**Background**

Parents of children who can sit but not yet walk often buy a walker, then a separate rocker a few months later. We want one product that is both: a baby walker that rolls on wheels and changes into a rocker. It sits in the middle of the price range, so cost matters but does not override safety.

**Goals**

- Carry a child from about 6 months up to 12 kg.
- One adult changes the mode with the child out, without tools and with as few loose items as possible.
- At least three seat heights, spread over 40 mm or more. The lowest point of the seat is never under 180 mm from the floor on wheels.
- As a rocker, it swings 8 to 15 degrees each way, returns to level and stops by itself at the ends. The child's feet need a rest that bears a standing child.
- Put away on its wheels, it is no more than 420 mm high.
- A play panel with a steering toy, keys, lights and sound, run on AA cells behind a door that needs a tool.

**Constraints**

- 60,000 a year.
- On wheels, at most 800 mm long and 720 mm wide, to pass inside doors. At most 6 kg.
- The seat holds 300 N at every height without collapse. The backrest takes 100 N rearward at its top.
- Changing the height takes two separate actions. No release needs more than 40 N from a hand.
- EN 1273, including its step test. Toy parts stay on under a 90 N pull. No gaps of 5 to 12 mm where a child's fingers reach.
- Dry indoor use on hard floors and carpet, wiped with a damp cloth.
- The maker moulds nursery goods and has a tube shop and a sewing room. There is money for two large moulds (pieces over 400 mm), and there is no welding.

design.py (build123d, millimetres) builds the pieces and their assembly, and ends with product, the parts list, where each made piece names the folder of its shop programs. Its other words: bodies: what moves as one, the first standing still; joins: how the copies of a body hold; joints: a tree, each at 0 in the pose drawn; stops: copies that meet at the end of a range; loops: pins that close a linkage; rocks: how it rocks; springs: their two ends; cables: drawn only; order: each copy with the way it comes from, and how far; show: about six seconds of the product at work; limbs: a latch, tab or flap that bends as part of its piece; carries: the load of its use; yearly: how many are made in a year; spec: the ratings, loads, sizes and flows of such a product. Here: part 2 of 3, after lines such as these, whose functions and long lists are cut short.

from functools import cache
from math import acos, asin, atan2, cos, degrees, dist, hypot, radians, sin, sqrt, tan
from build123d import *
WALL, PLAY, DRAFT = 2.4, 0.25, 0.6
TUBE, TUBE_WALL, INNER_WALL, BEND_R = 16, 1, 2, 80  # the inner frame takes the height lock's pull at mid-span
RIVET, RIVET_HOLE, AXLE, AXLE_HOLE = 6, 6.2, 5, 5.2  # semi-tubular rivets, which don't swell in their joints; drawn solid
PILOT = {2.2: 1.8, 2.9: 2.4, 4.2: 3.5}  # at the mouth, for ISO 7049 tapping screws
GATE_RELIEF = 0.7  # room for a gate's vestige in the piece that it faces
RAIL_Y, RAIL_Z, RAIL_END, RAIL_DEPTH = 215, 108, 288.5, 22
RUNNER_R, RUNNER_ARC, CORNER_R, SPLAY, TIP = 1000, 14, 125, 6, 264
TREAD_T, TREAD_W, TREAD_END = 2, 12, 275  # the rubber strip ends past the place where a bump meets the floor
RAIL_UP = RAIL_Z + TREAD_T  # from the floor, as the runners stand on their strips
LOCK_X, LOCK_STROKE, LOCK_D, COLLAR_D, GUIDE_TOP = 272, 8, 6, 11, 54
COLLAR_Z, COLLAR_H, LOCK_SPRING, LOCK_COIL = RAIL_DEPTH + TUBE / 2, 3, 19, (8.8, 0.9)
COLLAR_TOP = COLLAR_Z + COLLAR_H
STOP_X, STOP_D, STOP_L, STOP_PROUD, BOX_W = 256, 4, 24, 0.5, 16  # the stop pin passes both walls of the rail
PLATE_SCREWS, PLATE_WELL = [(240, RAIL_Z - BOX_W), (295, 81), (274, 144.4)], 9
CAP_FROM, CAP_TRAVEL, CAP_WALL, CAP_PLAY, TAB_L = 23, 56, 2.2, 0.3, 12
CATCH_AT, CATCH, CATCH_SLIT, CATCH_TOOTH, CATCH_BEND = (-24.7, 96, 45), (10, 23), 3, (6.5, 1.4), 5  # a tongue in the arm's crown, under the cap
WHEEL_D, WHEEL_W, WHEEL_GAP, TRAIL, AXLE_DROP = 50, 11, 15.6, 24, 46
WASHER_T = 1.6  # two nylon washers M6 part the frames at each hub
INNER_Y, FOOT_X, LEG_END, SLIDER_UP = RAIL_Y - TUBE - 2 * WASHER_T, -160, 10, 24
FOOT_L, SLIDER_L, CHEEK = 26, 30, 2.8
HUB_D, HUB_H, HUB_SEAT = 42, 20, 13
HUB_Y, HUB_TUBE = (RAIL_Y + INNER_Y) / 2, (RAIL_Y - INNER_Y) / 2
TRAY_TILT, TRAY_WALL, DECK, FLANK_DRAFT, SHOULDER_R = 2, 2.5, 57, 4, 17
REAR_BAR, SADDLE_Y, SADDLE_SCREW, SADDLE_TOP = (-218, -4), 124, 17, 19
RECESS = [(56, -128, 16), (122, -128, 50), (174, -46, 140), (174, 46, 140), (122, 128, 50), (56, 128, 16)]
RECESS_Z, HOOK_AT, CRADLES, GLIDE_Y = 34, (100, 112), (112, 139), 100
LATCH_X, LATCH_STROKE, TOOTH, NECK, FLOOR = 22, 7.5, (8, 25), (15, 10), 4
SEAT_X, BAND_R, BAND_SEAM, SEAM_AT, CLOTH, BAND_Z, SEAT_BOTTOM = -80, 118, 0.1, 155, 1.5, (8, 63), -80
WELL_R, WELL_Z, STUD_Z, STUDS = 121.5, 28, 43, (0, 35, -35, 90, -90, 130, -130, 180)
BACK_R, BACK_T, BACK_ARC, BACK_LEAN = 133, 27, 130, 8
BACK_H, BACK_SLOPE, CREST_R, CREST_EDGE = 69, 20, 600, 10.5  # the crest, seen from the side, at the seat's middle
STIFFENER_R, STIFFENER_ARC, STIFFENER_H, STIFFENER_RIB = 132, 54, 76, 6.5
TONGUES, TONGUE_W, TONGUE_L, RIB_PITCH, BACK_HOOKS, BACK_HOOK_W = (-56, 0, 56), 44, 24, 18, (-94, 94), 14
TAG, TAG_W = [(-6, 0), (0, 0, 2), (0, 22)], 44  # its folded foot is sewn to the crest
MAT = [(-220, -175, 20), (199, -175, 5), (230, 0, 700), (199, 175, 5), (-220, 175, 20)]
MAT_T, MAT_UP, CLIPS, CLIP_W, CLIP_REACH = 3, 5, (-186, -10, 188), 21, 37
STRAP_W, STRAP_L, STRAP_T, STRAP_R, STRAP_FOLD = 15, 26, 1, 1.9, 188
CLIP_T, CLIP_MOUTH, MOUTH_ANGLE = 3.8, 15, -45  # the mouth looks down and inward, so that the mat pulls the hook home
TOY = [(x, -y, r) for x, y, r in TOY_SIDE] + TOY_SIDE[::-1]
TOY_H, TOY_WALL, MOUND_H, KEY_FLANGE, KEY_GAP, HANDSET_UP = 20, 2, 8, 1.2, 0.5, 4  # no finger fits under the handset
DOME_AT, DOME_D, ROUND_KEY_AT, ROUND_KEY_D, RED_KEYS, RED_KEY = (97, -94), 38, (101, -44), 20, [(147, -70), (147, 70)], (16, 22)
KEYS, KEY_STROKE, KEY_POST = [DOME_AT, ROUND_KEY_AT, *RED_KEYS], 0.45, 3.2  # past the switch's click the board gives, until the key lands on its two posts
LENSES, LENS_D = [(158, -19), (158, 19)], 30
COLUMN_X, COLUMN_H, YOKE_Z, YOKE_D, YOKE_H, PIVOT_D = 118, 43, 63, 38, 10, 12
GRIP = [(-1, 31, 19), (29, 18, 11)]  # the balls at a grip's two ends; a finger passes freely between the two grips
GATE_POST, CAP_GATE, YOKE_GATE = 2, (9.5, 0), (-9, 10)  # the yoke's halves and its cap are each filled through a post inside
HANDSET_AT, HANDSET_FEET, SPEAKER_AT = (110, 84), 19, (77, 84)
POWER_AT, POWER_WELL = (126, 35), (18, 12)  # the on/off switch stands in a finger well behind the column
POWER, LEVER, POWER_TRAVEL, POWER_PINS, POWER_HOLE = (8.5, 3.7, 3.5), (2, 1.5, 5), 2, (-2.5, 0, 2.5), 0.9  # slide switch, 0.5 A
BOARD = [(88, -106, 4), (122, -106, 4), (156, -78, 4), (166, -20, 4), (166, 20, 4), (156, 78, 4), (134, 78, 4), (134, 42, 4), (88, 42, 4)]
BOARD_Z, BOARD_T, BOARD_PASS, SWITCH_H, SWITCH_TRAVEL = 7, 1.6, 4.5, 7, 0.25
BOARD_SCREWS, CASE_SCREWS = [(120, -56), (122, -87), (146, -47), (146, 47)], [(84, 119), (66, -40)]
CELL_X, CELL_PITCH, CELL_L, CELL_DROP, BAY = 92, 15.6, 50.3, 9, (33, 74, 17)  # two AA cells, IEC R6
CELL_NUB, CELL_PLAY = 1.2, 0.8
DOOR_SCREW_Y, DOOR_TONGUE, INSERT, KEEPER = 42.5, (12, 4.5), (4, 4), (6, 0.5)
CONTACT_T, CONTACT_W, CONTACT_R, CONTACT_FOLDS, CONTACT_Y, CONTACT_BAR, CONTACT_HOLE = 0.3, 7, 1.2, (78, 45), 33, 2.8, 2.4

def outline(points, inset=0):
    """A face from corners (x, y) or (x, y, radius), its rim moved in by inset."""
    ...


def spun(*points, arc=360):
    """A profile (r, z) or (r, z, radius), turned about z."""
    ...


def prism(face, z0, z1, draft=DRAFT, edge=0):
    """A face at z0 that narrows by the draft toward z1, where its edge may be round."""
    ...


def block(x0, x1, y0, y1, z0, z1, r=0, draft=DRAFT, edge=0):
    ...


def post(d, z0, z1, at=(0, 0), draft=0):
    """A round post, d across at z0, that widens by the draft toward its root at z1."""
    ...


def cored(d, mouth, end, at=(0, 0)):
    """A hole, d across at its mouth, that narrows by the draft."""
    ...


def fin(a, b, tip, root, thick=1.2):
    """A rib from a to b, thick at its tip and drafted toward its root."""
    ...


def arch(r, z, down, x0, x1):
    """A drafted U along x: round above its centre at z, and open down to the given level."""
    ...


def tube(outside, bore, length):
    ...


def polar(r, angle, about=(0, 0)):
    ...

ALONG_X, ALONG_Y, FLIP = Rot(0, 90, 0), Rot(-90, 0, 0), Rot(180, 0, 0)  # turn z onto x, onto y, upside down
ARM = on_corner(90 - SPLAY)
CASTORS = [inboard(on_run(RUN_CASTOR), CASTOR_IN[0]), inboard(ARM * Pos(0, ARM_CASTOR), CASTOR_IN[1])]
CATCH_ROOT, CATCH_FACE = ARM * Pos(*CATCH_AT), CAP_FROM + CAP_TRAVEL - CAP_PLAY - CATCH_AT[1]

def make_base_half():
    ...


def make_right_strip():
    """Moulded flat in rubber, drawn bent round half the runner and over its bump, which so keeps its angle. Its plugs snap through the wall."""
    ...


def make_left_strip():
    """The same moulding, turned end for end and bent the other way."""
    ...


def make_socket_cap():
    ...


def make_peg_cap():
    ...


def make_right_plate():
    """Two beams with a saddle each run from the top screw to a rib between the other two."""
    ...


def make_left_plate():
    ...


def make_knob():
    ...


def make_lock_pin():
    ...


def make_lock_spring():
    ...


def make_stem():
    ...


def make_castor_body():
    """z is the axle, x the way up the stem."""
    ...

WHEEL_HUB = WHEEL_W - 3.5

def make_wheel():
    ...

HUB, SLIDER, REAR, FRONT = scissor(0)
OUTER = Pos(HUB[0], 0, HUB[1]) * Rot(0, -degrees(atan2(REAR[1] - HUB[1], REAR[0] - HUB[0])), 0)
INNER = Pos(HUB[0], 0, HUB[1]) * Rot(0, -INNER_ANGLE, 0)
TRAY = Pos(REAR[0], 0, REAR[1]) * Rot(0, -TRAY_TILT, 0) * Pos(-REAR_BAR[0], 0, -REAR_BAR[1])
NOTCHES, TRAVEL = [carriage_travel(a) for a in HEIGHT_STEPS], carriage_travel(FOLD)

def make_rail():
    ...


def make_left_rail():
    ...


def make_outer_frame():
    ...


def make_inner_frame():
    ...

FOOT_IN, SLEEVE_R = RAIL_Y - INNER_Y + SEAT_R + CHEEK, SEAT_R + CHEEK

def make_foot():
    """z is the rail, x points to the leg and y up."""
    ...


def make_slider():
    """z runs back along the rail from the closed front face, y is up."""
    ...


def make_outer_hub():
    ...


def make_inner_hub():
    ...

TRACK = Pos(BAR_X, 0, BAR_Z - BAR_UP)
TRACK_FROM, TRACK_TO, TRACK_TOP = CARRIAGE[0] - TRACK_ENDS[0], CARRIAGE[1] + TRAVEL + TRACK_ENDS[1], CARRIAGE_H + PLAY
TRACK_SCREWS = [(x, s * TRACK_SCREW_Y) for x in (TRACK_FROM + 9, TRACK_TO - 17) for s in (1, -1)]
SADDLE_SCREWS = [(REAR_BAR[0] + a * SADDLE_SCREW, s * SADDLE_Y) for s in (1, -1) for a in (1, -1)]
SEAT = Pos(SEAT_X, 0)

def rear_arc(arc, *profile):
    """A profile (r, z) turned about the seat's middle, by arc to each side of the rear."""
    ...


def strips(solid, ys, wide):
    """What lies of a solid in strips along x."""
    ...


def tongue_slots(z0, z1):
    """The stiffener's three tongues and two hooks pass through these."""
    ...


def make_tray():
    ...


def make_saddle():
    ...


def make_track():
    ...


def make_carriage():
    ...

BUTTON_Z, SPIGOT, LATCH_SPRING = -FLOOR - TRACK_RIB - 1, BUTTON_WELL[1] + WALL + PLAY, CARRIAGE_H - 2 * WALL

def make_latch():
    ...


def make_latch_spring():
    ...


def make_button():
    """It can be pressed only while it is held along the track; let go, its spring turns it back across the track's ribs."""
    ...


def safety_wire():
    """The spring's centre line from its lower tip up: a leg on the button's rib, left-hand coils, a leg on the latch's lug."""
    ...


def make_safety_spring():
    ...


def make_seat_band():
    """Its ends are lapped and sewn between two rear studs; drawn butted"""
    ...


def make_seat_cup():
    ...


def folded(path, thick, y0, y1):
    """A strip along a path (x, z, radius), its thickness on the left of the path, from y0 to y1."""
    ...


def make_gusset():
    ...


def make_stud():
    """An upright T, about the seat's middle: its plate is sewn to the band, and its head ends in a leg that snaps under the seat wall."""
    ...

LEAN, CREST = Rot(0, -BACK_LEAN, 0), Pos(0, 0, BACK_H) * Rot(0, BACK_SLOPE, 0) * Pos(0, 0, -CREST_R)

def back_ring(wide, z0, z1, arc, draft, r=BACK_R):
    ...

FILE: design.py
@cache
def backrest(inset, bottom=CLOTH):
    """A padded ring that leans back and falls toward the front; z from the deck."""
    with BuildPart() as back:
        add(LEAN * back_ring(BACK_T + 1 - 2 * inset, -40, 155, BACK_ARC, 1))
        add(CREST * Rot(0, 0, 90) * arch(CREST_R - inset, 0, -10, -200, 200), mode=Mode.INTERSECT)
        fillet(back.faces().sort_by(Axis.Z)[-1].edges(), CREST_EDGE - inset)
        split(bisect_by=Plane.XY.offset(bottom), keep=Keep.TOP)
    return back.part


def make_back_cover():
    with BuildPart() as cover:
        add(backrest(0))
        add(backrest(CLOTH, -1), mode=Mode.SUBTRACT)  # two panels, sewn together along the crest, drawn as one
    return cover.part


def make_back_hem():
    """Sewn to the cover all round, it shuts the pad and the stiffener in; only the tongues and hooks come through"""
    with BuildPart() as hem:
        extrude(backrest(0).faces().sort_by(Axis.Z)[0], CLOTH, dir=(0, 0, -1))
        add(tongue_slots(-1, CLOTH + 1), mode=Mode.SUBTRACT)
    return hem.part


def make_back_pad():
    with BuildPart() as pad:
        add(LEAN.inverse() * backrest(CLOTH))
        add(back_ring(11.5, 0, 110, STIFFENER_ARC, 1, STIFFENER_R + 2.5).split(Plane(LEAN.inverse() * Pos(0, 0, STIFFENER_H + 0.5)), Keep.BOTTOM), mode=Mode.SUBTRACT)
    return pad.part


STIFFENER_TOP = STIFFENER_R + STIFFENER_H * tan(radians(BACK_LEAN - 1))


def make_stiffener():
    """Three ribbed tongues stand in the tray, and a hook at each end keeps it from lifting."""
    r, t, catch = STIFFENER_R, WALL / 2, -TRAY_WALL - 0.3
    crest = r + t + STIFFENER_RIB
    down = lambda *outer: rear_arc(STIFFENER_ARC, (r - t, CLOTH), (r - t, -TONGUE_L), *outer, (r + t, CLOTH))
    ribs = rear_arc(STIFFENER_ARC, (r, -TONGUE_L), (r + t, -TONGUE_L), (crest, -8), (crest, 12), (STIFFENER_TOP, STIFFENER_H - 6), (r, CLOTH))
    with BuildPart() as stiffener:
        add(rear_arc(STIFFENER_ARC, (r - t, CLOTH), (r + t, CLOTH), (STIFFENER_TOP + t, STIFFENER_H), (STIFFENER_TOP - t, STIFFENER_H)))
        add(strips(down((r + t, -TONGUE_L)), TONGUES, TONGUE_W))
        add(strips(down((r + t, -TONGUE_L), (r + t, catch - 8), (r + t + 1.2, catch), (r + t, catch)), BACK_HOOKS, BACK_HOOK_W))  # thumbs press them in from under the tray
        for y in [y + k * RIB_PITCH for y in TONGUES for k in (-1, 0, 1)]:
            add(ribs & (Pos(-sqrt(crest**2 - y**2), y) * ALONG_X * fin((-STIFFENER_H, 0), (TONGUE_L, 0), -15, 15, 1.8)))
    return stiffener.part


def make_tag():
    return folded(TAG, 1, -TAG_W / 2, TAG_W / 2)


def make_mat():
    with BuildPart() as mat:
        with BuildSketch():
            add(outline(MAT))
        extrude(amount=MAT_T)
    return mat.part


def strap_slot():
    return Pos(CLIP_REACH - 6, 0) * ALONG_Y * block(-1.6, 1.6, -STRAP_W / 2 - 0.5, STRAP_W / 2 + 0.5, 0, 40, 1, 0)


def make_clip():
    """z is the rail, x points to the mat and y up."""
    with BuildPart() as clip:
        with BuildSketch(mode=Mode.PRIVATE) as hook:
            Circle(TUBE / 2 + CLIP_T)
            with Locations((5, MAT_UP)):
                Rectangle(CLIP_REACH - 5, MAT_T, align=(Align.MIN, Align.CENTER))
            Circle(TUBE / 2 - 0.03, mode=Mode.SUBTRACT)  # grips the rail
            with Locations(polar(TUBE / 2, MOUTH_ANGLE)):
                Rectangle(TUBE, CLIP_MOUTH, rotation=MOUTH_ANGLE, mode=Mode.SUBTRACT)
            fillet([hook.vertices().sort_by_distance(polar(TUBE / 2 + CLIP_T, MOUTH_ANGLE + s * 40))[0] for s in (1, -1)], 0.8)
        add([prism(hook.sketch.face(), 0, s * CLIP_W / 2) for s in (1, -1)])
        add(strap_slot(), mode=Mode.SUBTRACT)
    return clip.part


def make_strap():
    """An eye of webbing through the clip's slot; its two ends are sewn together onto the mat."""
    with BuildPart() as strap:
        with BuildLine(Plane.XZ) as path:
            foot = Line((STRAP_L, 0), (0, 0))
            eye = JernArc(foot @ 1, foot % 1, STRAP_R, -STRAP_FOLD)
            Line(eye @ 1, eye @ 1 + (eye % 1) * STRAP_L)
        with BuildSketch(Plane.YZ.offset(STRAP_L)):
            Rectangle(STRAP_W, STRAP_T, align=(Align.CENTER, Align.MAX))
        sweep(path=path.wire())
    return strap.part


# ---- Toy

@cache
def toy_body(inset):
    i, low = inset, -inset / 4
    with BuildPart() as body:
        add(prism(outline(TOY, i + low * tan(radians(8))), low, TOY_H - i, 8, 7 - i))
        add(Pos(*DOME_AT) * spun((0, 12), (39 - 1.3 * i, 12), (27 - 0.5 * i, TOY_H + MOUND_H - i, 6 - i), (0, TOY_H + MOUND_H - i)))
        add(Pos(COLUMN_X, 0) * spun((0, 12), (24 - i, 12), (17.5 - i, COLUMN_H - i, 3 - i), (0, COLUMN_H - i)))
        add(post(PIVOT_D - 2 * i, YOKE_Z + YOKE_H + 0.3 - i, 30, (COLUMN_X, 0), DRAFT))
    return body.part


def red_key_plan(grow):
    l, w = RED_KEY[0] / 2 + grow, RED_KEY[1] / 2 + grow
    return outline([(a * l, b * w, 6 + grow) for a, b in ((-1, -1), (1, -1), (1, 1), (-1, 1))])


HANDSET_SCREWS = [(HANDSET_AT[0], HANDSET_AT[1] + s * HANDSET_FEET) for s in (1, -1)]
CEILING, BOARD_TOP = TOY_H - TOY_WALL, BOARD_Z + BOARD_T
KEY_UNDER = CEILING - KEY_GAP
# The posts that stop the keys: place, and the level of the key's flange
KEY_POSTS = [(polar(across / 2 + 0.2, a + turn, at), KEY_UNDER - KEY_FLANGE + up) for at, across, a, up in
             zip(KEYS, (DOME_D, ROUND_KEY_D, RED_KEY[1], RED_KEY[1]), (60, 60, 90, 90), (MOUND_H, 0, 0, 0)) for turn in (0, 180)]
BOARD_PASSES = [p for p, _ in KEY_POSTS if outline(BOARD).is_inside((*p, 0))]

def power_well(grow=0):
    l, w = POWER_WELL[0] / 2 + grow, POWER_WELL[1] / 2 + grow
    return Pos(*POWER_AT) * block(-l, l, -w, w, TOY_H - grow / 2, BOARD_TOP + POWER[2] + 0.2 + TOY_WALL - grow, 4 + grow, 3)


def make_toy_top():
    bosses = [(p, BOARD_TOP) for p in BOARD_SCREWS] + [(p, BOARD_Z) for p in CASE_SCREWS]
    with BuildPart() as top:
        add(toy_body(0))
        add(toy_body(TOY_WALL), mode=Mode.SUBTRACT)
        add(power_well(TOY_WALL))
        l, w = (LEVER[0] + POWER_TRAVEL + 1) / 2, (LEVER[1] + 1) / 2
        add([power_well(), Pos(*POWER_AT) * block(-l, l, -w, w, BOARD_TOP, TOY_H, draft=0)], mode=Mode.SUBTRACT)
        add([post(6, z, 30, p, DRAFT).cut(cored(PILOT[2.9], z, 30, p)) & toy_body(TOY_WALL / 2) for p, z in bosses])
        add(Pos(COLUMN_X, 0, YOKE_Z + YOKE_H + 0.3) * tube(PIVOT_D - 0.2, 6.6, 2.5).cut(block(-7, 7, -1.15, 1.15, 0, 3, draft=0)))  # keys the yoke's cap
        add(Pos(*SPEAKER_AT) * spun((14.2, CEILING - 3), (15.4, CEILING - 3), (15.4, CEILING), (12, CEILING), (12, CEILING - 1), (14.2, CEILING - 1)))
        holes = [(DOME_D + 0.6, DOME_AT), (ROUND_KEY_D + 0.6, ROUND_KEY_AT), *[(LENS_D + 0.2, p) for p in LENSES], *[(3.2, p) for p in HANDSET_SCREWS], (3.2, (COLUMN_X, 0))]
        holes += [(2.6, polar(r, a, SPEAKER_AT)) for r, step in ((0, 360), (5, 60), (10, 30)) for a in range(0, 360, step)]
        add([post(d, CEILING - 0.5, 80, p) for d, p in holes] + [Pos(*p) * prism(red_key_plan(0.3), CEILING - 0.5, 30, 0) for p in RED_KEYS], mode=Mode.SUBTRACT)
    return top.part


DOOR_SCREW, DOOR_END = (CELL_X, DOOR_SCREW_Y), -BAY[1] / 2 - TOY_WALL
CONTACT_SCREWS = [(CELL_X - CELL_PITCH / 2, -CONTACT_Y), (CELL_X + CELL_PITCH / 2, -CONTACT_Y), (CELL_X, CONTACT_Y)]
CATCH_Z = RECESS_Z - TRAY_WALL - DECK - 0.3


def toy_hook(side):
    """Clips into the floor of the tray's recess."""
    profile = outline([(-1.3, 0), (0.95, 0), (1.25, CATCH_Z), (2.7, CATCH_Z), (0.4, CATCH_Z - 5), (-0.7, CATCH_Z - 5)])
    hook = Solid.extrude(Plane.YZ.offset(-7) * profile, (14, 0, 0)) & block(-6.2, 6.2, -5, 5, 0, -40)
    return Location((HOOK_AT[0], side * HOOK_AT[1], 0), 90 - 90 * side) * hook


def hook_window(side):
    return Location((HOOK_AT[0], side * HOOK_AT[1], 0), 90 - 90 * side) * Solid.extrude(Plane.YZ.offset(-7) * outline([(0.9, 3), (0.95, 0), (1.25, CATCH_Z), (3, CATCH_Z), (4.6, 3)]), (14, 0, 0))


def stirrup_window():
    """Leaves two cheeks and the bar that the door's tongue lies on."""
    w = DOOR_TONGUE[0] / 2 + 0.5
    return block(CELL_X - w, CELL_X + w, DOOR_END - DOOR_TONGUE[1] - 0.5, DOOR_END + 0.1, 3, -BAY[2] - TOY_WALL - 0.2)


def make_toy_base():
    l, w, h = BAY[0] / 2, BAY[1] / 2, BAY[2]
    with BuildPart() as base:
        with BuildSketch():
            add(outline(TOY, TOY_WALL + 0.5))
        extrude(amount=TOY_WALL)
        add(prism(outline(RECESS, 0.3), 0, -6, 3).cut(prism(outline(RECESS, 2), -6, 0)))  # locates it in the tray's recess
        add([post(KEY_POST, z - KEY_STROKE, 1, p, DRAFT) for p, z in KEY_POSTS])
        add(block(CELL_X - l - 2, CELL_X + l + 2, -w - 2, w + 2, 0, -h, 3))
        half = DOOR_TONGUE[0] / 2 + 2.4
        stirrup = block(CELL_X - half, CELL_X + half, DOOR_END - DOOR_TONGUE[1], DOOR_END + 1, 0, -h - 2 * TOY_WALL - 0.2)
        add(stirrup.cut(block(CELL_X - l, CELL_X + l, DOOR_END - 0.4, 0, -h - 6, -h)))
        add([block(CELL_X - l, CELL_X + l, -w, w, -h, 0, 1), stirrup_window()], mode=Mode.SUBTRACT)
        ends = [(s, s * y) for s in (1, -1) for y in (CELL_L / 2 + CELL_PLAY + 0.7, CELL_NUB - CELL_L / 2 - CELL_PLAY - 0.7)]  # a jolted cell meets these ribs before a leaf yields
        add([fin((CELL_X + s * (CELL_PITCH + CONTACT_W + 1.6) / 2, y), (CELL_X + s * (l + 0.5), y), -14, 0) for s, y in ends])
        cradle = [fin((CELL_X - l - 0.5, y), (CELL_X + l + 0.5, y), -6, 0) for y in (-14, 14)]
        add([c.cut(*[Pos(CELL_X + s * CELL_PITCH / 2, 0, -CELL_DROP) * ALONG_Y * post(14.5, -30, 30) for s in (1, -1)]) for c in cradle])
        add([post(8.6, -h, 0, DOOR_SCREW, DRAFT)] + [post(4.8, 6.8, 0, p, DRAFT) for p in CONTACT_SCREWS])
        add([post(9.4, BOARD_Z, 0, p, DRAFT) for p in BOARD_SCREWS + CASE_SCREWS] + [toy_hook(s) for s in (1, -1)])
        add([Pos(*p) * spun((0, -1), (3.1, -1), (3, 4), (1.6, 4), (1.6, 8), (0, 8)) for p in BOARD_SCREWS + CASE_SCREWS], mode=Mode.SUBTRACT)
        add([cored(PILOT[2.2], 0, 8, p) for p in CONTACT_SCREWS], mode=Mode.SUBTRACT)
        add([post(KEEPER[0] + 0.3, -h, KEEPER[1] - h, DOOR_SCREW), post(INSERT[0], -h, INSERT[1] + 2 - h, DOOR_SCREW), cored(INSERT[0], INSERT[1] + 2 - h, 0, DOOR_SCREW)], mode=Mode.SUBTRACT)
        add([post(5, 0, 3, (CELL_X, -CONTACT_Y)), *[hook_window(s) for s in (1, -1)]], mode=Mode.SUBTRACT)
    return base.part


def make_door():
    """A tongue holds one end. At the other a machine screw runs in a brass insert, and a retaining washer keeps it on the door (IEC 62115)."""
    l, end = BAY[0] / 2 + TOY_WALL, DOOR_SCREW_Y + 6
    with BuildPart() as door:
        with BuildSketch():
            add(outline([(-l, DOOR_END, 3), (l, DOOR_END, 3), (l, end, 6), (-l, end, 6)]))
            with Locations((0, DOOR_END)):
                RectangleRounded(DOOR_TONGUE[0], 2 * DOOR_TONGUE[1], 1.5)
            with Locations((0, DOOR_SCREW_Y)):
                Circle(1.7, mode=Mode.SUBTRACT)
        extrude(amount=-TOY_WALL)
        add([block(x - 0.7, x + 0.7, -18, 18, 0, 0.7, draft=0) for x in (-CELL_PITCH / 2, CELL_PITCH / 2)])  # keep the cells in their cradles
    return door.part


LEAF = CELL_DROP / sin(radians(CONTACT_FOLDS[0])) + 0.3
FOOT_REACH = CONTACT_Y - CELL_L / 2 + 0.25 - LEAF * cos(radians(CONTACT_FOLDS[0]))
CONTACT_KNEE = polar(LEAF, CONTACT_FOLDS[0], (FOOT_REACH, 0))
CONTACT = [(-3.5, 0), (FOOT_REACH, 0, CONTACT_R + CONTACT_T), (*CONTACT_KNEE, CONTACT_R + CONTACT_T), polar(4.5, sum(CONTACT_FOLDS), CONTACT_KNEE)]


def contact(leaves):
    """A foot with a screw hole and a leaf for each cell; z points down from the bay's roof."""
    with BuildPart() as strip:
        add([folded(CONTACT, CONTACT_T, y - CONTACT_W / 2, y + CONTACT_W / 2) for y in leaves])
        add(block(CONTACT[0][0], CONTACT_BAR, leaves[0] - 1, leaves[-1] + 1, 0, CONTACT_T, draft=0))
        add(post(CONTACT_HOLE, -1, 1), mode=Mode.SUBTRACT)
    return strip.part


def make_contact():
    return contact([0])


def make_bridge():
    return contact([-CELL_PITCH / 2, CELL_PITCH / 2])

def make_board():
    with BuildPart() as board:
        with BuildSketch():
            add(outline(BOARD))
            for d, places in ((3.2, BOARD_SCREWS), (BOARD_PASS, BOARD_PASSES), (POWER_HOLE, [(POWER_AT[0] + x, POWER_AT[1]) for x in POWER_PINS])):
                with Locations(*places):
                    Circle(d / 2, mode=Mode.SUBTRACT)
        extrude(amount=BOARD_T)
    return board.part


SWITCH_TOP = BOARD_TOP + SWITCH_H


def key(outer, inner, flange, under, top):
    """A hollow key: its flange keeps it under the panel, and its post stands on the switch's button."""
    with BuildPart() as part:
        add([outer, prism(flange, under - KEY_FLANGE, under, 0)])
        add(inner, mode=Mode.SUBTRACT)
        add(post(6.2, SWITCH_TOP - 2.5, top - 1.2, draft=DRAFT))
        add(spun((0, 0), (2, 0), (2, SWITCH_TOP), (1.45, SWITCH_TOP), (1.2, top - 2.2), (0, top - 2.2)), mode=Mode.SUBTRACT)
    return part.part


def dome(r, z0, z1, rise):
    """A drafted drum from z0 to z1 under a spherical cap."""
    edge = r - (z1 - z0) * tan(radians(1))
    ball = (edge**2 + rise**2) / (2 * rise)
    mid = polar(ball, 90 - degrees(asin(edge / ball)) / 2, (0, z1 + rise - ball))
    edges = [Edge.make_three_point_arc((edge, z1), mid, (0, z1 + rise)), *Wire.make_polygon([(0, z1 + rise), (0, z0), (r, z0), (edge, z1)], close=False).edges()]
    return Solid.revolve(Plane.XZ * Face(Wire(edges)), 360, Axis.Z)


def round_key(d, under, rise):
    top = under + KEY_GAP + TOY_WALL + 0.6
    return key(dome(d / 2, under, top, rise), dome(d / 2 - 1.8, under - 1.3, top - 0.7, rise - 1.1), Face(Wire.make_circle(d / 2 + 1.6)), under, top + rise)


def make_dome_key():
    return round_key(DOME_D, KEY_UNDER + MOUND_H, 13)


def make_round_key():
    return round_key(ROUND_KEY_D, KEY_UNDER, 5)


def make_red_key():
    top = TOY_H + 10
    return key(prism(red_key_plan(0), KEY_UNDER, top, 3, 4), prism(red_key_plan(-1.7), KEY_UNDER - 1.3, top - 1.8, 3, 2.2), red_key_plan(1.6), KEY_UNDER, top)


def make_lens():
    with BuildPart() as lens:
        add([dome(LENS_D / 2, CEILING, TOY_H + 3, 9), post(LENS_D + 3.6, CEILING - KEY_FLANGE, CEILING)])
        add(dome(LENS_D / 2 - 1.5, CEILING - 1.5, TOY_H + 2.6, 7.9), mode=Mode.SUBTRACT)
    return lens.part


def make_handset():
    l, feet = HANDSET_FEET + 10, [(0, s * HANDSET_FEET) for s in (1, -1)]
    with BuildPart() as handset:
        add(block(-11, 11, -l, l, HANDSET_UP, 15, 10.5, 2, 4))
        add(block(-9.2, 9.2, 1.8 - l, l - 1.8, HANDSET_UP, 13.2, 8.7, 2, 2.2), mode=Mode.SUBTRACT)
        add([Pos(*p) * spun((6, 0), (7.4, 0), (7.55, 13.6), (5.8, 13.6)) for p in feet] + [post(5.8, 0, 13.6, p, DRAFT) for p in feet])
        add([cored(PILOT[2.9], 0, 13, p) for p in feet], mode=Mode.SUBTRACT)
    return handset.part


YOKE_SCREWS = [(GRIP[0][0], s * GRIP[0][1]) for s in (1, -1)]


def yoke_body(inset, height):
    """Half of the steering yoke, from its seam up: a drum and two egg-shaped grips."""
    (x0, y0, r0), (x1, y1, r1) = GRIP
    long, r0, r1 = dist((x0, y0), (x1, y1)), r0 - inset, r1 - inset
    lean = 90 - degrees(asin((r0 - r1) / long))
    a, b = polar(r0, lean), polar(r1, lean, (long, 0))
    profile = Wire([Edge.make_three_point_arc((-r0, 0), polar(r0, 135), a), Edge.make_line(a, b), Edge.make_three_point_arc(b, polar(r1, 30, (long, 0)), (long + r1, 0)), Edge.make_line((long + r1, 0), (-r0, 0))])
    grip = Location((x0, y0, 0), degrees(atan2(y1 - y0, x1 - x0))) * Solid.revolve(Face(profile), 180, Axis.X)
    r = YOKE_D / 2 - inset
    return spun((0, 0), (r, 0), (r - 0.4, height - inset, 2.5 - inset), (0, height - inset)).fuse(grip, grip.mirror(Plane.XZ))


def yoke_shell(height):
    return yoke_body(0, height).cut(yoke_body(TOY_WALL, height), post(PIVOT_D + 1.1, 0, 30)).fuse(post(GATE_POST, 0, height - 1, YOKE_GATE, DRAFT))


def make_yoke_top():
    with BuildPart() as shell:
        add(yoke_shell(YOKE_H))
        add([post(6, 0, GRIP[0][2] - 1, p, DRAFT) for p in YOKE_SCREWS])
        add([cored(PILOT[2.9], 0, GRIP[0][2] - 2.2, p) for p in YOKE_SCREWS], mode=Mode.SUBTRACT)
        add(Pos(0, 0, YOKE_H - GATE_RELIEF) * tube(2 * (CAP_GATE[0] + GATE_POST), 2 * (CAP_GATE[0] - GATE_POST), GATE_RELIEF), mode=Mode.SUBTRACT)  # passes the cap's gate post
    return shell.part


def make_yoke_bottom():
    with BuildPart() as shell:
        add(yoke_shell(YOKE_Z - COLUMN_H - 0.1))
        add([post(9.4, 0, GRIP[0][2] - 1.2, p, DRAFT) for p in YOKE_SCREWS])
        add([Pos(*p) * spun((0, -1), (1.6, -1), (1.6, 2), (3, 2), (3.2, 20), (0, 20)) for p in YOKE_SCREWS], mode=Mode.SUBTRACT)
    return shell.part


def make_yoke_cap():
    with BuildPart() as cap:
        add(dome(14, 0, 2, 12))
        add(dome(12.2, -0.1, 1.9, 10.3), mode=Mode.SUBTRACT)
        add([post(6, 0, 12.8, draft=DRAFT), fin((-5.8, 0), (5.8, 0), 0.3, 12.2, 1.8), post(GATE_POST, 0, 9, CAP_GATE, DRAFT)])
        add(cored(PILOT[2.9], 0, 11.8), mode=Mode.SUBTRACT)
    return cap.part


# ---- Bought parts

def make_screw(d, length):
    return spun((0, -length), (0.1 * d, -length), (d / 2, 0.8 * d - length), (d / 2, 0), (0.95 * d, 0), (0.95 * d, 0.48 * d), (0.62 * d, 0.83 * d), (0, 0.83 * d))


def make_insert():
    return spun((1.5, 0), (INSERT[0] / 2, 0), (INSERT[0] / 2, -INSERT[1]), (1.5, -INSERT[1]))


def make_door_screw():
    return spun((0, -8), (1.15, -8), (1.5, -7.64), (1.5, 0), (2.8, 0), (2.8, 1.08), (1.6, 2.4), (0, 2.4))


def make_rivet(grip, d=RIVET):
    head = dome(0.874 * d, 0, 0.05, 0.6 * d - 0.05)
    return post(d, -grip, 0).fuse(head, Pos(0, 0, -grip) * FLIP * head)


def make_stop_pin():
    with BuildPart() as pin:
        add(tube(STOP_D, STOP_D - 1.6, STOP_L))
        chamfer([e for e in pin.edges().filter_by(GeomType.CIRCLE) if e.radius > 1.5], 0.4)
        add(block(0, STOP_D, -0.24, 0.24, 0, STOP_L, draft=0), mode=Mode.SUBTRACT)
    return pin.part


def make_cell():
    return spun((0, 0), (7.15, 0, 0.4), (7.15, CELL_L - CELL_NUB, 0.4), (2.55, CELL_L - CELL_NUB), (2.55, CELL_L), (0, CELL_L))


def make_speaker():
    return spun((14, 0), (12, 0), (5, -2), (0, -1.2), (0, -5), (6.75, -5), (6.75, -3.1), (11.4, -3.1), (12, -1.1), (14, -1.1))


def make_switch_body():
    with BuildPart() as body:
        add([block(-3, 3, -3, 3, 0, 3.5, draft=0), *[block(-4.5, 4.5, y - 0.35, y + 0.35, 0, 0.3, draft=0) for y in (-2.25, 2.25)]])
        add(post(3.7, 2.7 - SWITCH_TRAVEL, 4), mode=Mode.SUBTRACT)
    return body.part


def make_switch_button():
    return post(3.5, 2.7, SWITCH_H)


def make_power_switch():
    (l, w, h), run = POWER, (LEVER[0] + POWER_TRAVEL) / 2 + 0.1
    with BuildPart() as body:
        add([block(-l / 2, l / 2, -w / 2, w / 2, 0, h, draft=0), *[block(x - 0.3, x + 0.3, -0.2, 0.2, 0, -3.2, draft=0) for x in POWER_PINS]])
        add(block(-run, run, -LEVER[1] / 2 - 0.1, LEVER[1] / 2 + 0.1, h - 1, h, draft=0), mode=Mode.SUBTRACT)
    return body.part


def make_power_lever():
    """Switched on."""
    l, w, h = LEVER
    with BuildPart() as lever:
        add(Pos(-POWER_TRAVEL / 2, 0, POWER[2]) * block(-l / 2, l / 2, -w / 2, w / 2, -0.95, h, draft=0))
    return lever.part


# ---- Where the pieces stand

SIDES, ENDS = (-1, 1), (1, -1)  # near and far; a half's two corners
HALVES = [Rot(0, 0, turn) * Pos(0, RAIL_DEPTH - RAIL_Y, TREAD_T) * Rot(90, 0, 0) for turn in (0, 180)]
RAILS = [Pos(0, s * RAIL_Y, RAIL_UP) for s in SIDES]
LOCKS = [half * Pos(e * LOCK_X, RAIL_Z) for half in HALVES for e in ENDS]
REAR_ARM = Location((-ARM.position.X, ARM.position.Y, 0), SPLAY)
STEMS = [half * Pos(e * x, y) for half in HALVES for e in ENDS for x, y in CASTORS]
AXLES = [stem * Pos(0, -TRAIL, -AXLE_DROP) * Rot(0, -90, 0) for stem in STEMS]
WHEEL_GRIP, HUB_GRIP, FOOT_GRIP, SLIDER_GRIP = WHEEL_GAP + 2 * WHEEL_HUB, 2 * HUB_H, FOOT_IN + SLEEVE_R, 2 * SLEEVE_R + 0.3
INWARD = {side: Location(Plane((0, 0, 0), x_dir=(0, -side, 0), z_dir=(-side, 0, 0))) for side in SIDES}  # x to the middle, y up
OUTWARD = {side: Rot(-90 * side, 0, 0) for side in SIDES}
CLIP_PLACES = [Pos(x, s * RAIL_Y, RAIL_UP) * INWARD[s] for s in SIDES for x in CLIPS]
LATCH, SEAT_AT, TOY_AT = TRAY * TRACK * Pos(LATCH_X, 0), TRAY * SEAT, TRAY * Pos(0, 0, DECK)
BACK_AT, YOKE = SEAT_AT * Pos(0, 0, DECK), TOY_AT * Pos(COLUMN_X, 0, YOKE_Z)
TAG_AT = BACK_AT * CREST * Rot(0, -6.7, 0) * Location((-2, 116.5, CREST_R - 0.4), -62)
SAFETY, POWER_SWITCH, DOOR_BOSS = LATCH * Pos(0, 0, BUTTON_Z), TOY_AT * Pos(*POWER_AT, BOARD_TOP), TOY_AT * Pos(*DOOR_SCREW, -BAY[2])
CONTACTS = [TOY_AT * Location((*p, 0), turn) * FLIP for p, turn in zip(CONTACT_SCREWS, (90, 90, -90))]

if __name__ == "__main__":
    half, right_strip, left_strip, socket_cap, peg_cap, right_plate, left_plate = make_base_half(), make_right_strip(), make_left_strip(), make_socket_cap(), make_peg_cap(), make_right_plate(), make_left_plate()
    knob, lock_pin, lock_spring, stem, castor, wheel = make_knob(), make_lock_pin(), make_lock_spring(), make_stem(), make_castor_body(), make_wheel()

    foot, slider, outer_hub, inner_hub, saddle = make_foot(), make_slider(), make_outer_hub(), make_inner_hub(), make_saddle()
    stud, clip, strap, red_key, lens, cell_contact, cell = make_stud(), make_clip(), make_strap(), make_red_key(), make_lens(), make_contact(), make_cell()
    stop_pin, switch_body, switch_button, axle = make_stop_pin(), make_switch_body(), make_switch_button(), make_rivet(WHEEL_GRIP, AXLE)
    frame_screw, case_screw, toy_screw, contact_screw = make_screw(4.2, 16), make_screw(2.9, 13), make_screw(2.9, 9.5), make_screw(2.2, 6.5)
    assembly = Compound(children=[
        RAILS[0] * make_rail(),  # Rail-1
        RAILS[1] * make_left_rail(),  # Left rail-1
        *[p * Pos(e * STOP_X, 0) * Rot(135 * s, 0, 0) * Pos(0, 0, -STOP_PROUD - TUBE / 2) * stop_pin for p, s in zip(RAILS, SIDES) for e in ENDS],  # Stop pin
        *[Pos(FOOT_X, s * RAIL_Y, RAIL_UP) * INWARD[s] * foot for s in SIDES],  # Foot
        *[Pos(FOOT_X, s * (RAIL_Y + SLEEVE_R), RAIL_UP) * OUTWARD[s] * make_rivet(FOOT_GRIP) for s in SIDES],  # Foot rivet
        *[Pos(SLIDER[0] + SLIDER_L / 2 + 1, s * RAIL_Y, RAIL_UP) * INWARD[1] * slider for s in SIDES],  # Slider
        *[Pos(SLIDER[0], s * (RAIL_Y + SLIDER_GRIP / 2), SLIDER[1]) * OUTWARD[s] * make_rivet(SLIDER_GRIP) for s in SIDES],  # Slider rivet
        OUTER * make_outer_frame(),  # Outer frame-1
        INNER * make_inner_frame(),  # Inner frame-1
        *[OUTER * Pos(0, s * HUB_Y) * OUTWARD[s] * outer_hub for s in SIDES],  # Outer hub
        *[INNER * Pos(0, s * HUB_Y) * OUTWARD[-s] * inner_hub for s in SIDES],  # Inner hub
        *[OUTER * Pos(0, s * HUB_Y) * OUTWARD[way] * tube(12, 6.4, WASHER_T) for s in SIDES for way in SIDES],  # Hub washer
        *[OUTER * Pos(0, s * (HUB_Y + HUB_H)) * OUTWARD[s] * make_rivet(HUB_GRIP) for s in SIDES],  # Hub rivet
        *[p * half for p in HALVES],  # Base half
        *[p * right_strip for p in HALVES],  # Right strip
        *[p * left_strip for p in HALVES],  # Left strip
        *[p * ARM * socket_cap for p in HALVES],  # Socket cap
        *[p * REAR_ARM * peg_cap for p in HALVES],  # Peg cap
        *[p * right_plate for p in HALVES],  # Right plate
        *[p * left_plate for p in HALVES],  # Left plate
        *[p * Pos(e * x, y, PLATE_WELL - WALL) * FLIP * frame_screw for p in HALVES for e in ENDS for x, y in PLATE_SCREWS],  # Plate screw
        *[p * knob for p in LOCKS],  # Knob
        *[p * lock_pin for p in LOCKS],  # Lock pin
        *[p * Pos(0, 0, COLLAR_TOP) * lock_spring for p in LOCKS],  # Lock spring
        *[p * stem for p in STEMS],  # Stem
        *[p * castor for p in AXLES],  # Castor body
        *[p * turn * Pos(0, 0, WHEEL_GAP / 2) * wheel for p in AXLES for turn in (Pos(), FLIP)],  # Wheel
        *[p * Pos(0, 0, WHEEL_GRIP / 2) * axle for p in AXLES],  # Axle
        TRAY * make_tray(),  # Tray-1
        *[TRAY * Pos(REAR_BAR[0], s * SADDLE_Y, REAR_BAR[1]) * saddle for s in SIDES],  # Saddle
        *[TRAY * Pos(*p, SADDLE_TOP - 3) * FLIP * frame_screw for p in SADDLE_SCREWS],  # Saddle screw
        TRAY * TRACK * make_track(),  # Track-1
        *[TRAY * TRACK * Pos(*p, TRACK_TOP - WALL) * FLIP * frame_screw for p in TRACK_SCREWS],  # Track screw
        TRAY * TRACK * make_carriage(),  # Carriage-1
        LATCH * make_latch(),  # Latch-1
        LATCH * Pos(0, 0, WALL) * make_latch_spring(),  # Latch spring-1
        SAFETY * make_button(),  # Button-1
        SAFETY * make_safety_spring(),  # Safety spring-1
        SAFETY * Pos(0, 0, -SPIGOT - 0.8) * tube(11, 3.7, 0.8),  # Button washer-1
        SAFETY * Pos(0, 0, -SPIGOT - 0.8) * FLIP * toy_screw,  # Button screw-1
        SEAT_AT * make_seat_band(),  # Seat band-1
        SEAT_AT * make_seat_cup(),  # Seat cup-1
        SEAT_AT * make_gusset(),  # Gusset-1
        *[SEAT_AT * Rot(90, 0, 0) * Rot(0, a, 0) * stud for a in STUDS],  # Stud
        BACK_AT * make_back_cover(),  # Back cover-1
        BACK_AT * make_back_hem(),  # Back hem-1
        BACK_AT * LEAN * make_back_pad(),  # Back pad-1
        BACK_AT * make_stiffener(),  # Stiffener-1
        TAG_AT * make_tag(),  # Tag-1
        Pos(0, 0, RAIL_UP + MAT_UP - MAT_T / 2 - STRAP_T - MAT_T) * make_mat(),  # Mat-1
        *[p * clip for p in CLIP_PLACES],  # Clip
        *[p * Pos(CLIP_REACH - 4.4, MAT_UP - MAT_T / 2) * Rot(-90, 0, 0) * strap for p in CLIP_PLACES],  # Strap
        TOY_AT * make_toy_top(),  # Toy top-1
        TOY_AT * make_toy_base(),  # Toy base-1
        *[TOY_AT * Pos(*p, 4) * FLIP * case_screw for p in BOARD_SCREWS + CASE_SCREWS],  # Case screw
        TOY_AT * Pos(0, 0, BOARD_Z) * make_board(),  # Board-1
        *[TOY_AT * Pos(*p, BOARD_TOP) * switch_body for p in KEYS],  # Switch body
        *[TOY_AT * Pos(*p, BOARD_TOP) * switch_button for p in KEYS],  # Switch button
        POWER_SWITCH * make_power_switch(),  # Power switch-1
        POWER_SWITCH * make_power_lever(),  # Power lever-1
        TOY_AT * Pos(*DOME_AT) * make_dome_key(),  # Dome key-1
        TOY_AT * Pos(*ROUND_KEY_AT) * make_round_key(),  # Round key-1
        *[TOY_AT * Pos(*p) * red_key for p in RED_KEYS],  # Red key
        *[TOY_AT * Pos(*p) * lens for p in LENSES],  # Lens
        TOY_AT * Pos(*SPEAKER_AT, CEILING - 1) * make_speaker(),  # Speaker-1
        TOY_AT * Pos(*HANDSET_AT, TOY_H) * make_handset(),  # Handset-1
        *[TOY_AT * Pos(*p, CEILING) * FLIP * toy_screw for p in HANDSET_SCREWS],  # Handset screw
        YOKE * make_yoke_top(),  # Yoke top-1
        YOKE * FLIP * make_yoke_bottom(),  # Yoke bottom-1
        *[YOKE * Pos(*p, -2) * FLIP * toy_screw for p in YOKE_SCREWS],  # Yoke screw

        YOKE * Pos(0, 0, YOKE_H + 0.3) * make_yoke_cap(),  # Yoke cap-1
        YOKE * Pos(0, 0, YOKE_H + 0.3 - TOY_WALL) * FLIP * toy_screw,  # Cap screw-1
        *[p * cell_contact for p in CONTACTS[:2]],  # Contact
        CONTACTS[2] * make_bridge(),  # Bridge contact-1
        *[p * Pos(0, 0, CONTACT_T) * contact_screw for p in CONTACTS],  # Contact screw
        *[TOY_AT * Pos(CELL_X + s * CELL_PITCH / 2, s * CELL_L / 2, -CELL_DROP) * OUTWARD[-s] * cell for s in SIDES],  # Cell
        TOY_AT * Pos(CELL_X, 0, -BAY[2]) * make_door(),  # Door-1
        DOOR_BOSS * Pos(0, 0, KEEPER[1]) * FLIP * make_insert(),  # Door insert-1
        DOOR_BOSS * tube(KEEPER[0], 3, KEEPER[1]),  # Retaining washer-1
        DOOR_BOSS * Pos(0, 0, -TOY_WALL) * FLIP * make_door_screw(),  # Door screw-1
    ])


# ---- The product

def spot(place, *at):
    return [round(v, 3) for v in (place * Pos(*at)).position]


def way(place, *along):
    return [round(v, 6) for v in (place * Pos(*along)).position - place.position]


def copies(name, *numbers):
    return [f"{name}-{n}" for n in numbers]


def every(name, count):
    return copies(name, *range(1, count + 1))


def joint(name, kind, on, place, axis, reach=None, **more):
    return {"name": name, "type": kind, "on": on, "moves": name, "at": spot(place, 0, 0, 0), "axis": way(place, *axis), **({"range": reach} if reach else {}), **more}


def put(names, place=Pos(), side=(0, 0, 1), travel=40):
    return {"put": names, "from": way(place, *side), "travel": travel}


TEAL, RED, WHITE, YELLOW, CLOTH_LOOK = "#35cbd2 plastic", "#f2332b plastic", "white plastic", "#ffc20e plastic", "#e3dcd0 fabric"
POM, STEEL, WIRE = "acetal (POM)", "mild steel S235", "cold-heading steel C10C"
MADE = {
    ("PP", TEAL): ["Base half", "Wheel", "Outer hub", "Inner hub"],
    ("PP", RED): ["Tray", "Socket cap", "Peg cap", "Saddle", "Button"],
    ("PP", WHITE): ["Right plate", "Left plate", "Knob", "Track", "Stiffener", "Stud"],
    (POM, WHITE): ["Castor body", "Foot", "Slider", "Carriage", "Latch"],
    (POM, "black plastic"): ["Clip"],
    (STEEL, "#9a9ca3 paint"): ["Rail", "Left rail", "Outer frame", "Inner frame"],
    (WIRE, "zinc steel"): ["Lock pin", "Stem"],
    ("spring steel", "blackened steel"): ["Lock spring", "Latch spring", "Safety spring"],
    ("stainless spring steel 301", "nickel"): ["Contact", "Bridge contact"],
    ("fabric", CLOTH_LOOK): ["Seat band", "Seat cup", "Gusset", "Back cover", "Back hem", "Mat"],
    ("fabric", "#55566a fabric"): ["Tag"], ("fabric", "black fabric"): ["Strap"], ("foam", "white foam"): ["Back pad"],
    ("rubber", "black plastic"): ["Right strip", "Left strip"],
    ("ABS", WHITE): ["Toy top", "Toy base", "Door", "Yoke cap"],
    ("ABS", YELLOW): ["Yoke top", "Yoke bottom", "Handset", "Round key"],
    ("ABS", "#ff7096 plastic"): ["Dome key"], ("ABS", "#f5451e plastic"): ["Red key"], ("SAN", "clear"): ["Lens"], ("FR4", "green"): ["Board"],
}
SWITCH, SLIDE_SWITCH = "tactile switch 6 x 6 x 7, surface mount, 1.6 N", "slide switch SPDT 0.5 A, 8.5 x 3.7, 2 mm travel, lever 5"
pieces = {name: {"folder": name.lower().replace(" ", "_"), "material": material, "finish": finish} for (material, finish), names in MADE.items() for name in names}
pieces["Contact"]["flexible"] = pieces["Bridge contact"]["flexible"] = pieces["Right strip"]["flexible"] = pieces["Left strip"]["flexible"] = True
pieces |= {name: {"bought": f"RIVET {d}x{grip:g}"} for name, d, grip in (("Foot rivet", RIVET, FOOT_GRIP), ("Slider rivet", RIVET, SLIDER_GRIP), ("Hub rivet", RIVET, HUB_GRIP), ("Axle", AXLE, WHEEL_GRIP))}
pieces |= {f"{name} screw": {"bought": f"TAPPING {size}"} for size, names in
           (("4.2x16", ("Plate", "Saddle", "Track")), ("2.9x13", ("Case",)), ("2.9x9.5", ("Handset", "Yoke", "Cap", "Button")), ("2.2x6.5", ("Contact",))) for name in names}
pieces |= {
    "Cell": {"bought": "CELL AA"}, "Hub washer": {"bought": "NYLON M6"}, "Door screw": {"bought": "ISO7045 M3x8"}, "Door insert": {"bought": "INSERT M3x4"},
    "Retaining washer": {"bought": "nylon screw-retaining washer for M3, 6 x 0.5", "material": "pa6", "finish": "white plastic", "grams": 0.01},
    "Power switch": {"bought": SLIDE_SWITCH, "material": "zinc steel", "finish": "zinc steel", "grams": 0.24},
    "Power lever": {"bought": SLIDE_SWITCH, "material": "pom", "finish": "black plastic", "grams": 0.04},
    "Button washer": {"bought": "large or penny washer ISO7093 M3.5, 11 x 0.8, zinc steel", "material": "zinc steel", "finish": "zinc steel", "grams": 0.5},
    "Stop pin": {"bought": "roll pin 4 x 24, ISO 8752", "material": "spring steel", "finish": "oiled spring steel", "grams": 1.5},
    "Speaker": {"bought": "toy speaker 28 mm, 8 ohm, 0.5 W", "material": "zinc steel", "finish": "zinc steel", "grams": 5},
    "Switch body": {"bought": SWITCH, "material": "pa6", "finish": "black plastic", "grams": 0.25},
    "Switch button": {"bought": SWITCH, "material": "pom", "finish": "grey plastic", "grams": 0.05},
}

BASES, RAIL_NAMES, CAPS = ["near base", "far base"], ["Rail-1", "Left rail-1"], ["Socket cap-1", "Peg cap-1", "Socket cap-2", "Peg cap-2"]
KEY_CAPS, PLATES = ["Dome key-1", "Round key-1", "Red key-1", "Red key-2"], ["Right plate-1", "Left plate-1", "Right plate-2", "Left plate-2"]
CAP_PLACES = [half * arm for half in HALVES for arm in (ARM, REAR_ARM)]
SEAT_PARTS = ["Seat band-1", "Seat cup-1", "Gusset-1", *every("Stud", 8), "Back cover-1", "Back hem-1", "Back pad-1", "Stiffener-1", "Tag-1"]
TOY_PARTS = ["Toy top-1", "Toy base-1", *every("Case screw", 6), "Board-1", *every("Switch body", 4), "Power switch-1", *every("Lens", 2), "Speaker-1", "Handset-1", *every("Handset screw", 2),
             "Yoke cap-1", "Cap screw-1", *every("Contact", 2), "Bridge contact-1", *every("Contact screw", 3), *every("Cell", 2), "Door-1", "Door insert-1", "Retaining washer-1", "Door screw-1"]
bodies = {
    "frame": [*RAIL_NAMES, *every("Stop pin", 4), *every("Foot", 2), *every("Foot rivet", 2),
              "Mat-1", *every("Clip", 6), *every("Strap", 6)],
    "inner legs": ["Inner frame-1", *every("Inner hub", 2), *every("Hub washer", 4), *every("Hub rivet", 2)],  # rivets and washers are free to turn in both frames
    "outer legs": ["Outer frame-1", *every("Outer hub", 2)],
    "tray": ["Tray-1", *every("Saddle", 2), *every("Saddle screw", 4), "Track-1", *every("Track screw", 4), *SEAT_PARTS, *TOY_PARTS],
    "carriage": ["Carriage-1", "Latch spring-1"], "latch": ["Latch-1", "Safety spring-1", "Button washer-1", "Button screw-1"], "safety": ["Button-1"],
    "yoke": ["Yoke top-1", "Yoke bottom-1", *every("Yoke screw", 2)], "power": ["Power lever-1"],
}
joints = [
    joint("inner legs", "hinge", "frame", Pos(FOOT_X, 0, RAIL_UP), (0, 1, 0)),
    joint("outer legs", "hinge", "inner legs", OUTER, (0, 1, 0)),
    joint("carriage", "hinge", "inner legs", Pos(FRONT[0], 0, FRONT[1]), (0, 1, 0)),
    joint("height", "slide", "carriage", TRAY * TRACK, (-1, 0, 0), [0, round(TRAVEL, 2)], moves="tray", after={"safety": 90, "latch": LATCH_STROKE}, holds_by=["Latch-1", "Track-1"]),
    joint("latch", "slide", "carriage", LATCH, (0, 0, 1), [0, LATCH_STROKE], after={"safety": 90}),
    joint("safety", "hinge", "latch", SAFETY, (0, 0, 1), [0, 90]),
    joint("power", "slide", "tray", POWER_SWITCH, (1, 0, 0), [0, POWER_TRAVEL]),
    joint("yoke", "hinge", "tray", YOKE, (0, 0, 1), holds_by="hand"),
]
loops = [{"between": ["tray", "outer legs"], "at": [REAR[0], 0, REAR[1]], "axis": [0, 1, 0]}]
stops = [{"joint": "height", "at": at, "between": ["Carriage-1", "Track-1"]} for at in (0, round(TRAVEL, 2))]
stops += [{"joint": "safety", "at": at, "between": ["Button-1", "Latch-1"]} for at in (0, 90)]
lower_leg, _, upper_leg = safety_wire()
springs = [{"copy": "Latch spring-1", "from": ["latch", spot(LATCH, 0, 0, WALL)], "to": ["carriage", spot(LATCH, 0, 0, WALL + LATCH_SPRING)]},
           {"copy": "Safety spring-1", "from": ["latch", spot(SAFETY, *upper_leg @ 1)], "to": ["safety", spot(SAFETY, *lower_leg @ 0)]}]
limbs = []
joins = [*[[f"Stud-{n}", *held] for n in range(1, 9) for held in (("Seat band-1", "sew"), ("Tray-1", "snap"))], *[[name, "Seat band-1", "sew"] for name in ("Seat cup-1", "Gusset-1", "Back cover-1")],
         ["Gusset-1", "Seat cup-1", "sew"], ["Tag-1", "Back cover-1", "sew"], ["Back hem-1", "Back cover-1", "sew"], ["Stiffener-1", "Tray-1", "snap"], ["Carriage-1", "Inner frame-1", "snap"], ["Toy base-1", "Tray-1", "snap"],
         *[[name, "Toy top-1", "glue"] for name in ("Speaker-1", "Lens-1", "Lens-2")],
         ["Power switch-1", "Board-1", "solder"], ["Door insert-1", "Toy base-1", "press"], ["Retaining washer-1", "Door screw-1", "press"]]

for k, (half, name) in enumerate(zip(HALVES, BASES)):
    corners, castors = range(2 * k + 1, 2 * k + 3), range(4 * k + 1, 4 * k + 5)
    bodies[name] = [f"Base half-{k + 1}", f"Right strip-{k + 1}", f"Left strip-{k + 1}", *PLATES[2 * k:2 * k + 2], *copies("Plate screw", *range(6 * k + 1, 6 * k + 7)), *copies("Lock spring", *corners), *copies("Stem", *castors)]
    bodies[f"slider {k + 1}"] = [f"Slider-{k + 1}", f"Slider rivet-{k + 1}"]
    joints += [joint(name, "hinge", "frame", half * Pos(0, RAIL_Z, RAIL_DEPTH), (-1, 0, 0), [0, 90], lifted=True,
                     after={f"knob {n}": LOCK_STROKE for n in corners}, holds_by=[f"Lock pin-{corners[0]}", RAIL_NAMES[k]]),
               joint(f"slider {k + 1}", "slide", "frame", RAILS[k] * Pos(SLIDER[0], 0), (1, 0, 0))]
    loops.append({"between": ["outer legs", f"slider {k + 1}"], "at": [SLIDER[0], SIDES[k] * RAIL_Y, SLIDER[1]], "axis": [0, 1, 0]})
    stops += [{"joint": name, "at": at, "between": [f"Stop pin-{corners[0]}", f"Base half-{k + 1}"]} for at in (0, 90)]
    joins += [[f"{hand} strip-{k + 1}", f"Base half-{k + 1}", "snap"] for hand in ("Right", "Left")]
    for n, e in zip(corners, ENDS):
        root, (x, y, z) = CAP_PLACES[n - 1] * Pos(e * CATCH_AT[0], CATCH_AT[1] - 1, CATCH_AT[2] - WALL / 2), spot(CATCH_ROOT, 0, -CATCH[1] / 2 - 1, 0)
        tongue = [[e * x + s * (CATCH[0] + CATCH_SLIT) / 2, y + s * CATCH[1] / 2, z + s * (WALL + 0.6)] for s in SIDES]
        limbs.append({"name": f"catch {n}", "of": f"Base half-{k + 1}", "box": tongue, "at": spot(root, 0, 0, 0), "axis": way(root, 1, 0, 0), "range": [0, CATCH_BEND]})
        bodies[f"knob {n}"], bodies[f"cap {n}"] = [f"Knob-{n}", f"Lock pin-{n}"], [CAPS[n - 1]]
        joints += [joint(f"knob {n}", "slide", name, LOCKS[n - 1], (0, 0, 1), [0, LOCK_STROKE]),
                   joint(f"cap {n}", "slide", name, CAP_PLACES[n - 1], (0, 1, 0), [0, CAP_TRAVEL], after={f"catch {n}": CATCH_BEND}, holds_by=[f"Base half-{k + 1}", CAPS[n - 1]])]
        springs.append({"copy": f"Lock spring-{n}", "from": [f"knob {n}", spot(LOCKS[n - 1], 0, 0, COLLAR_TOP)], "to": [name, spot(LOCKS[n - 1], 0, 0, COLLAR_TOP + LOCK_SPRING)]})
        joins += [[f"Lock pin-{n}", f"Knob-{n}", "press"], [f"Stop pin-{n}", RAIL_NAMES[k], "press"], [CAPS[n - 1], f"Base half-{k + 1}", "snap"]]
    for n in castors:
        bodies[f"castor {n}"], bodies[f"wheels {n}"] = [f"Castor body-{n}"], [*copies("Wheel", 2 * n - 1, 2 * n), f"Axle-{n}"]  # each wheel turns on its own
        joints += [joint(f"castor {n}", "hinge", name, STEMS[n - 1], (0, 0, 1), holds_by="load"), joint(f"wheels {n}", "hinge", f"castor {n}", AXLES[n - 1], (0, 0, 1))]
        joins.append([f"Stem-{n}", f"Base half-{k + 1}", "press"])
    for n in range(3 * k + 1, 3 * k + 4):
        joins += [[f"Clip-{n}", RAIL_NAMES[k], "snap"], [f"Strap-{n}", f"Clip-{n}", "sew"], [f"Strap-{n}", "Mat-1", "sew"]]  # the clip is sewn into the strap's eye
for n, (cap, at) in enumerate(zip(KEY_CAPS, KEYS), 1):
    bodies[f"key {n}"] = [cap, f"Switch button-{n}"]
    joints.append(joint(f"key {n}", "slide", "tray", TOY_AT * Pos(*at, SWITCH_TOP), (0, 0, -1), [0, SWITCH_TRAVEL]))
    joins += [[cap, f"Switch button-{n}", "rests"], [f"Switch body-{n}", "Board-1", "solder"]]

UP, DOWN = (0, 0, 1), (0, 0, -1)
order = [put(["Outer frame-1"]), put(["Inner frame-1"], side=(1, 0, 0), travel=450), put(copies("Hub washer", 1, 3), travel=250), put(copies("Hub washer", 2, 4), travel=250)]
for k, s in enumerate(SIDES):
    n, out = k + 1, (0, s, 0)
    order += [put([f"Outer hub-{n}"], side=out), put([f"Inner hub-{n}"], side=(0, -s, 0)), put([f"Hub rivet-{n}"], side=out, travel=60),
              {"group": f"rail {n}", "steps": [put([RAIL_NAMES[k]]), put([f"Foot-{n}"], side=(-1, 0, 0), travel=160), put([f"Slider-{n}"], side=(1, 0, 0), travel=250),
                                               put(copies("Stop pin", 2 * n - 1, 2 * n), side=(0, -s, -1))]},
              put([f"@rail {n}"], side=DOWN, travel=60), put([f"Foot rivet-{n}", f"Slider rivet-{n}"], side=out, travel=60)]
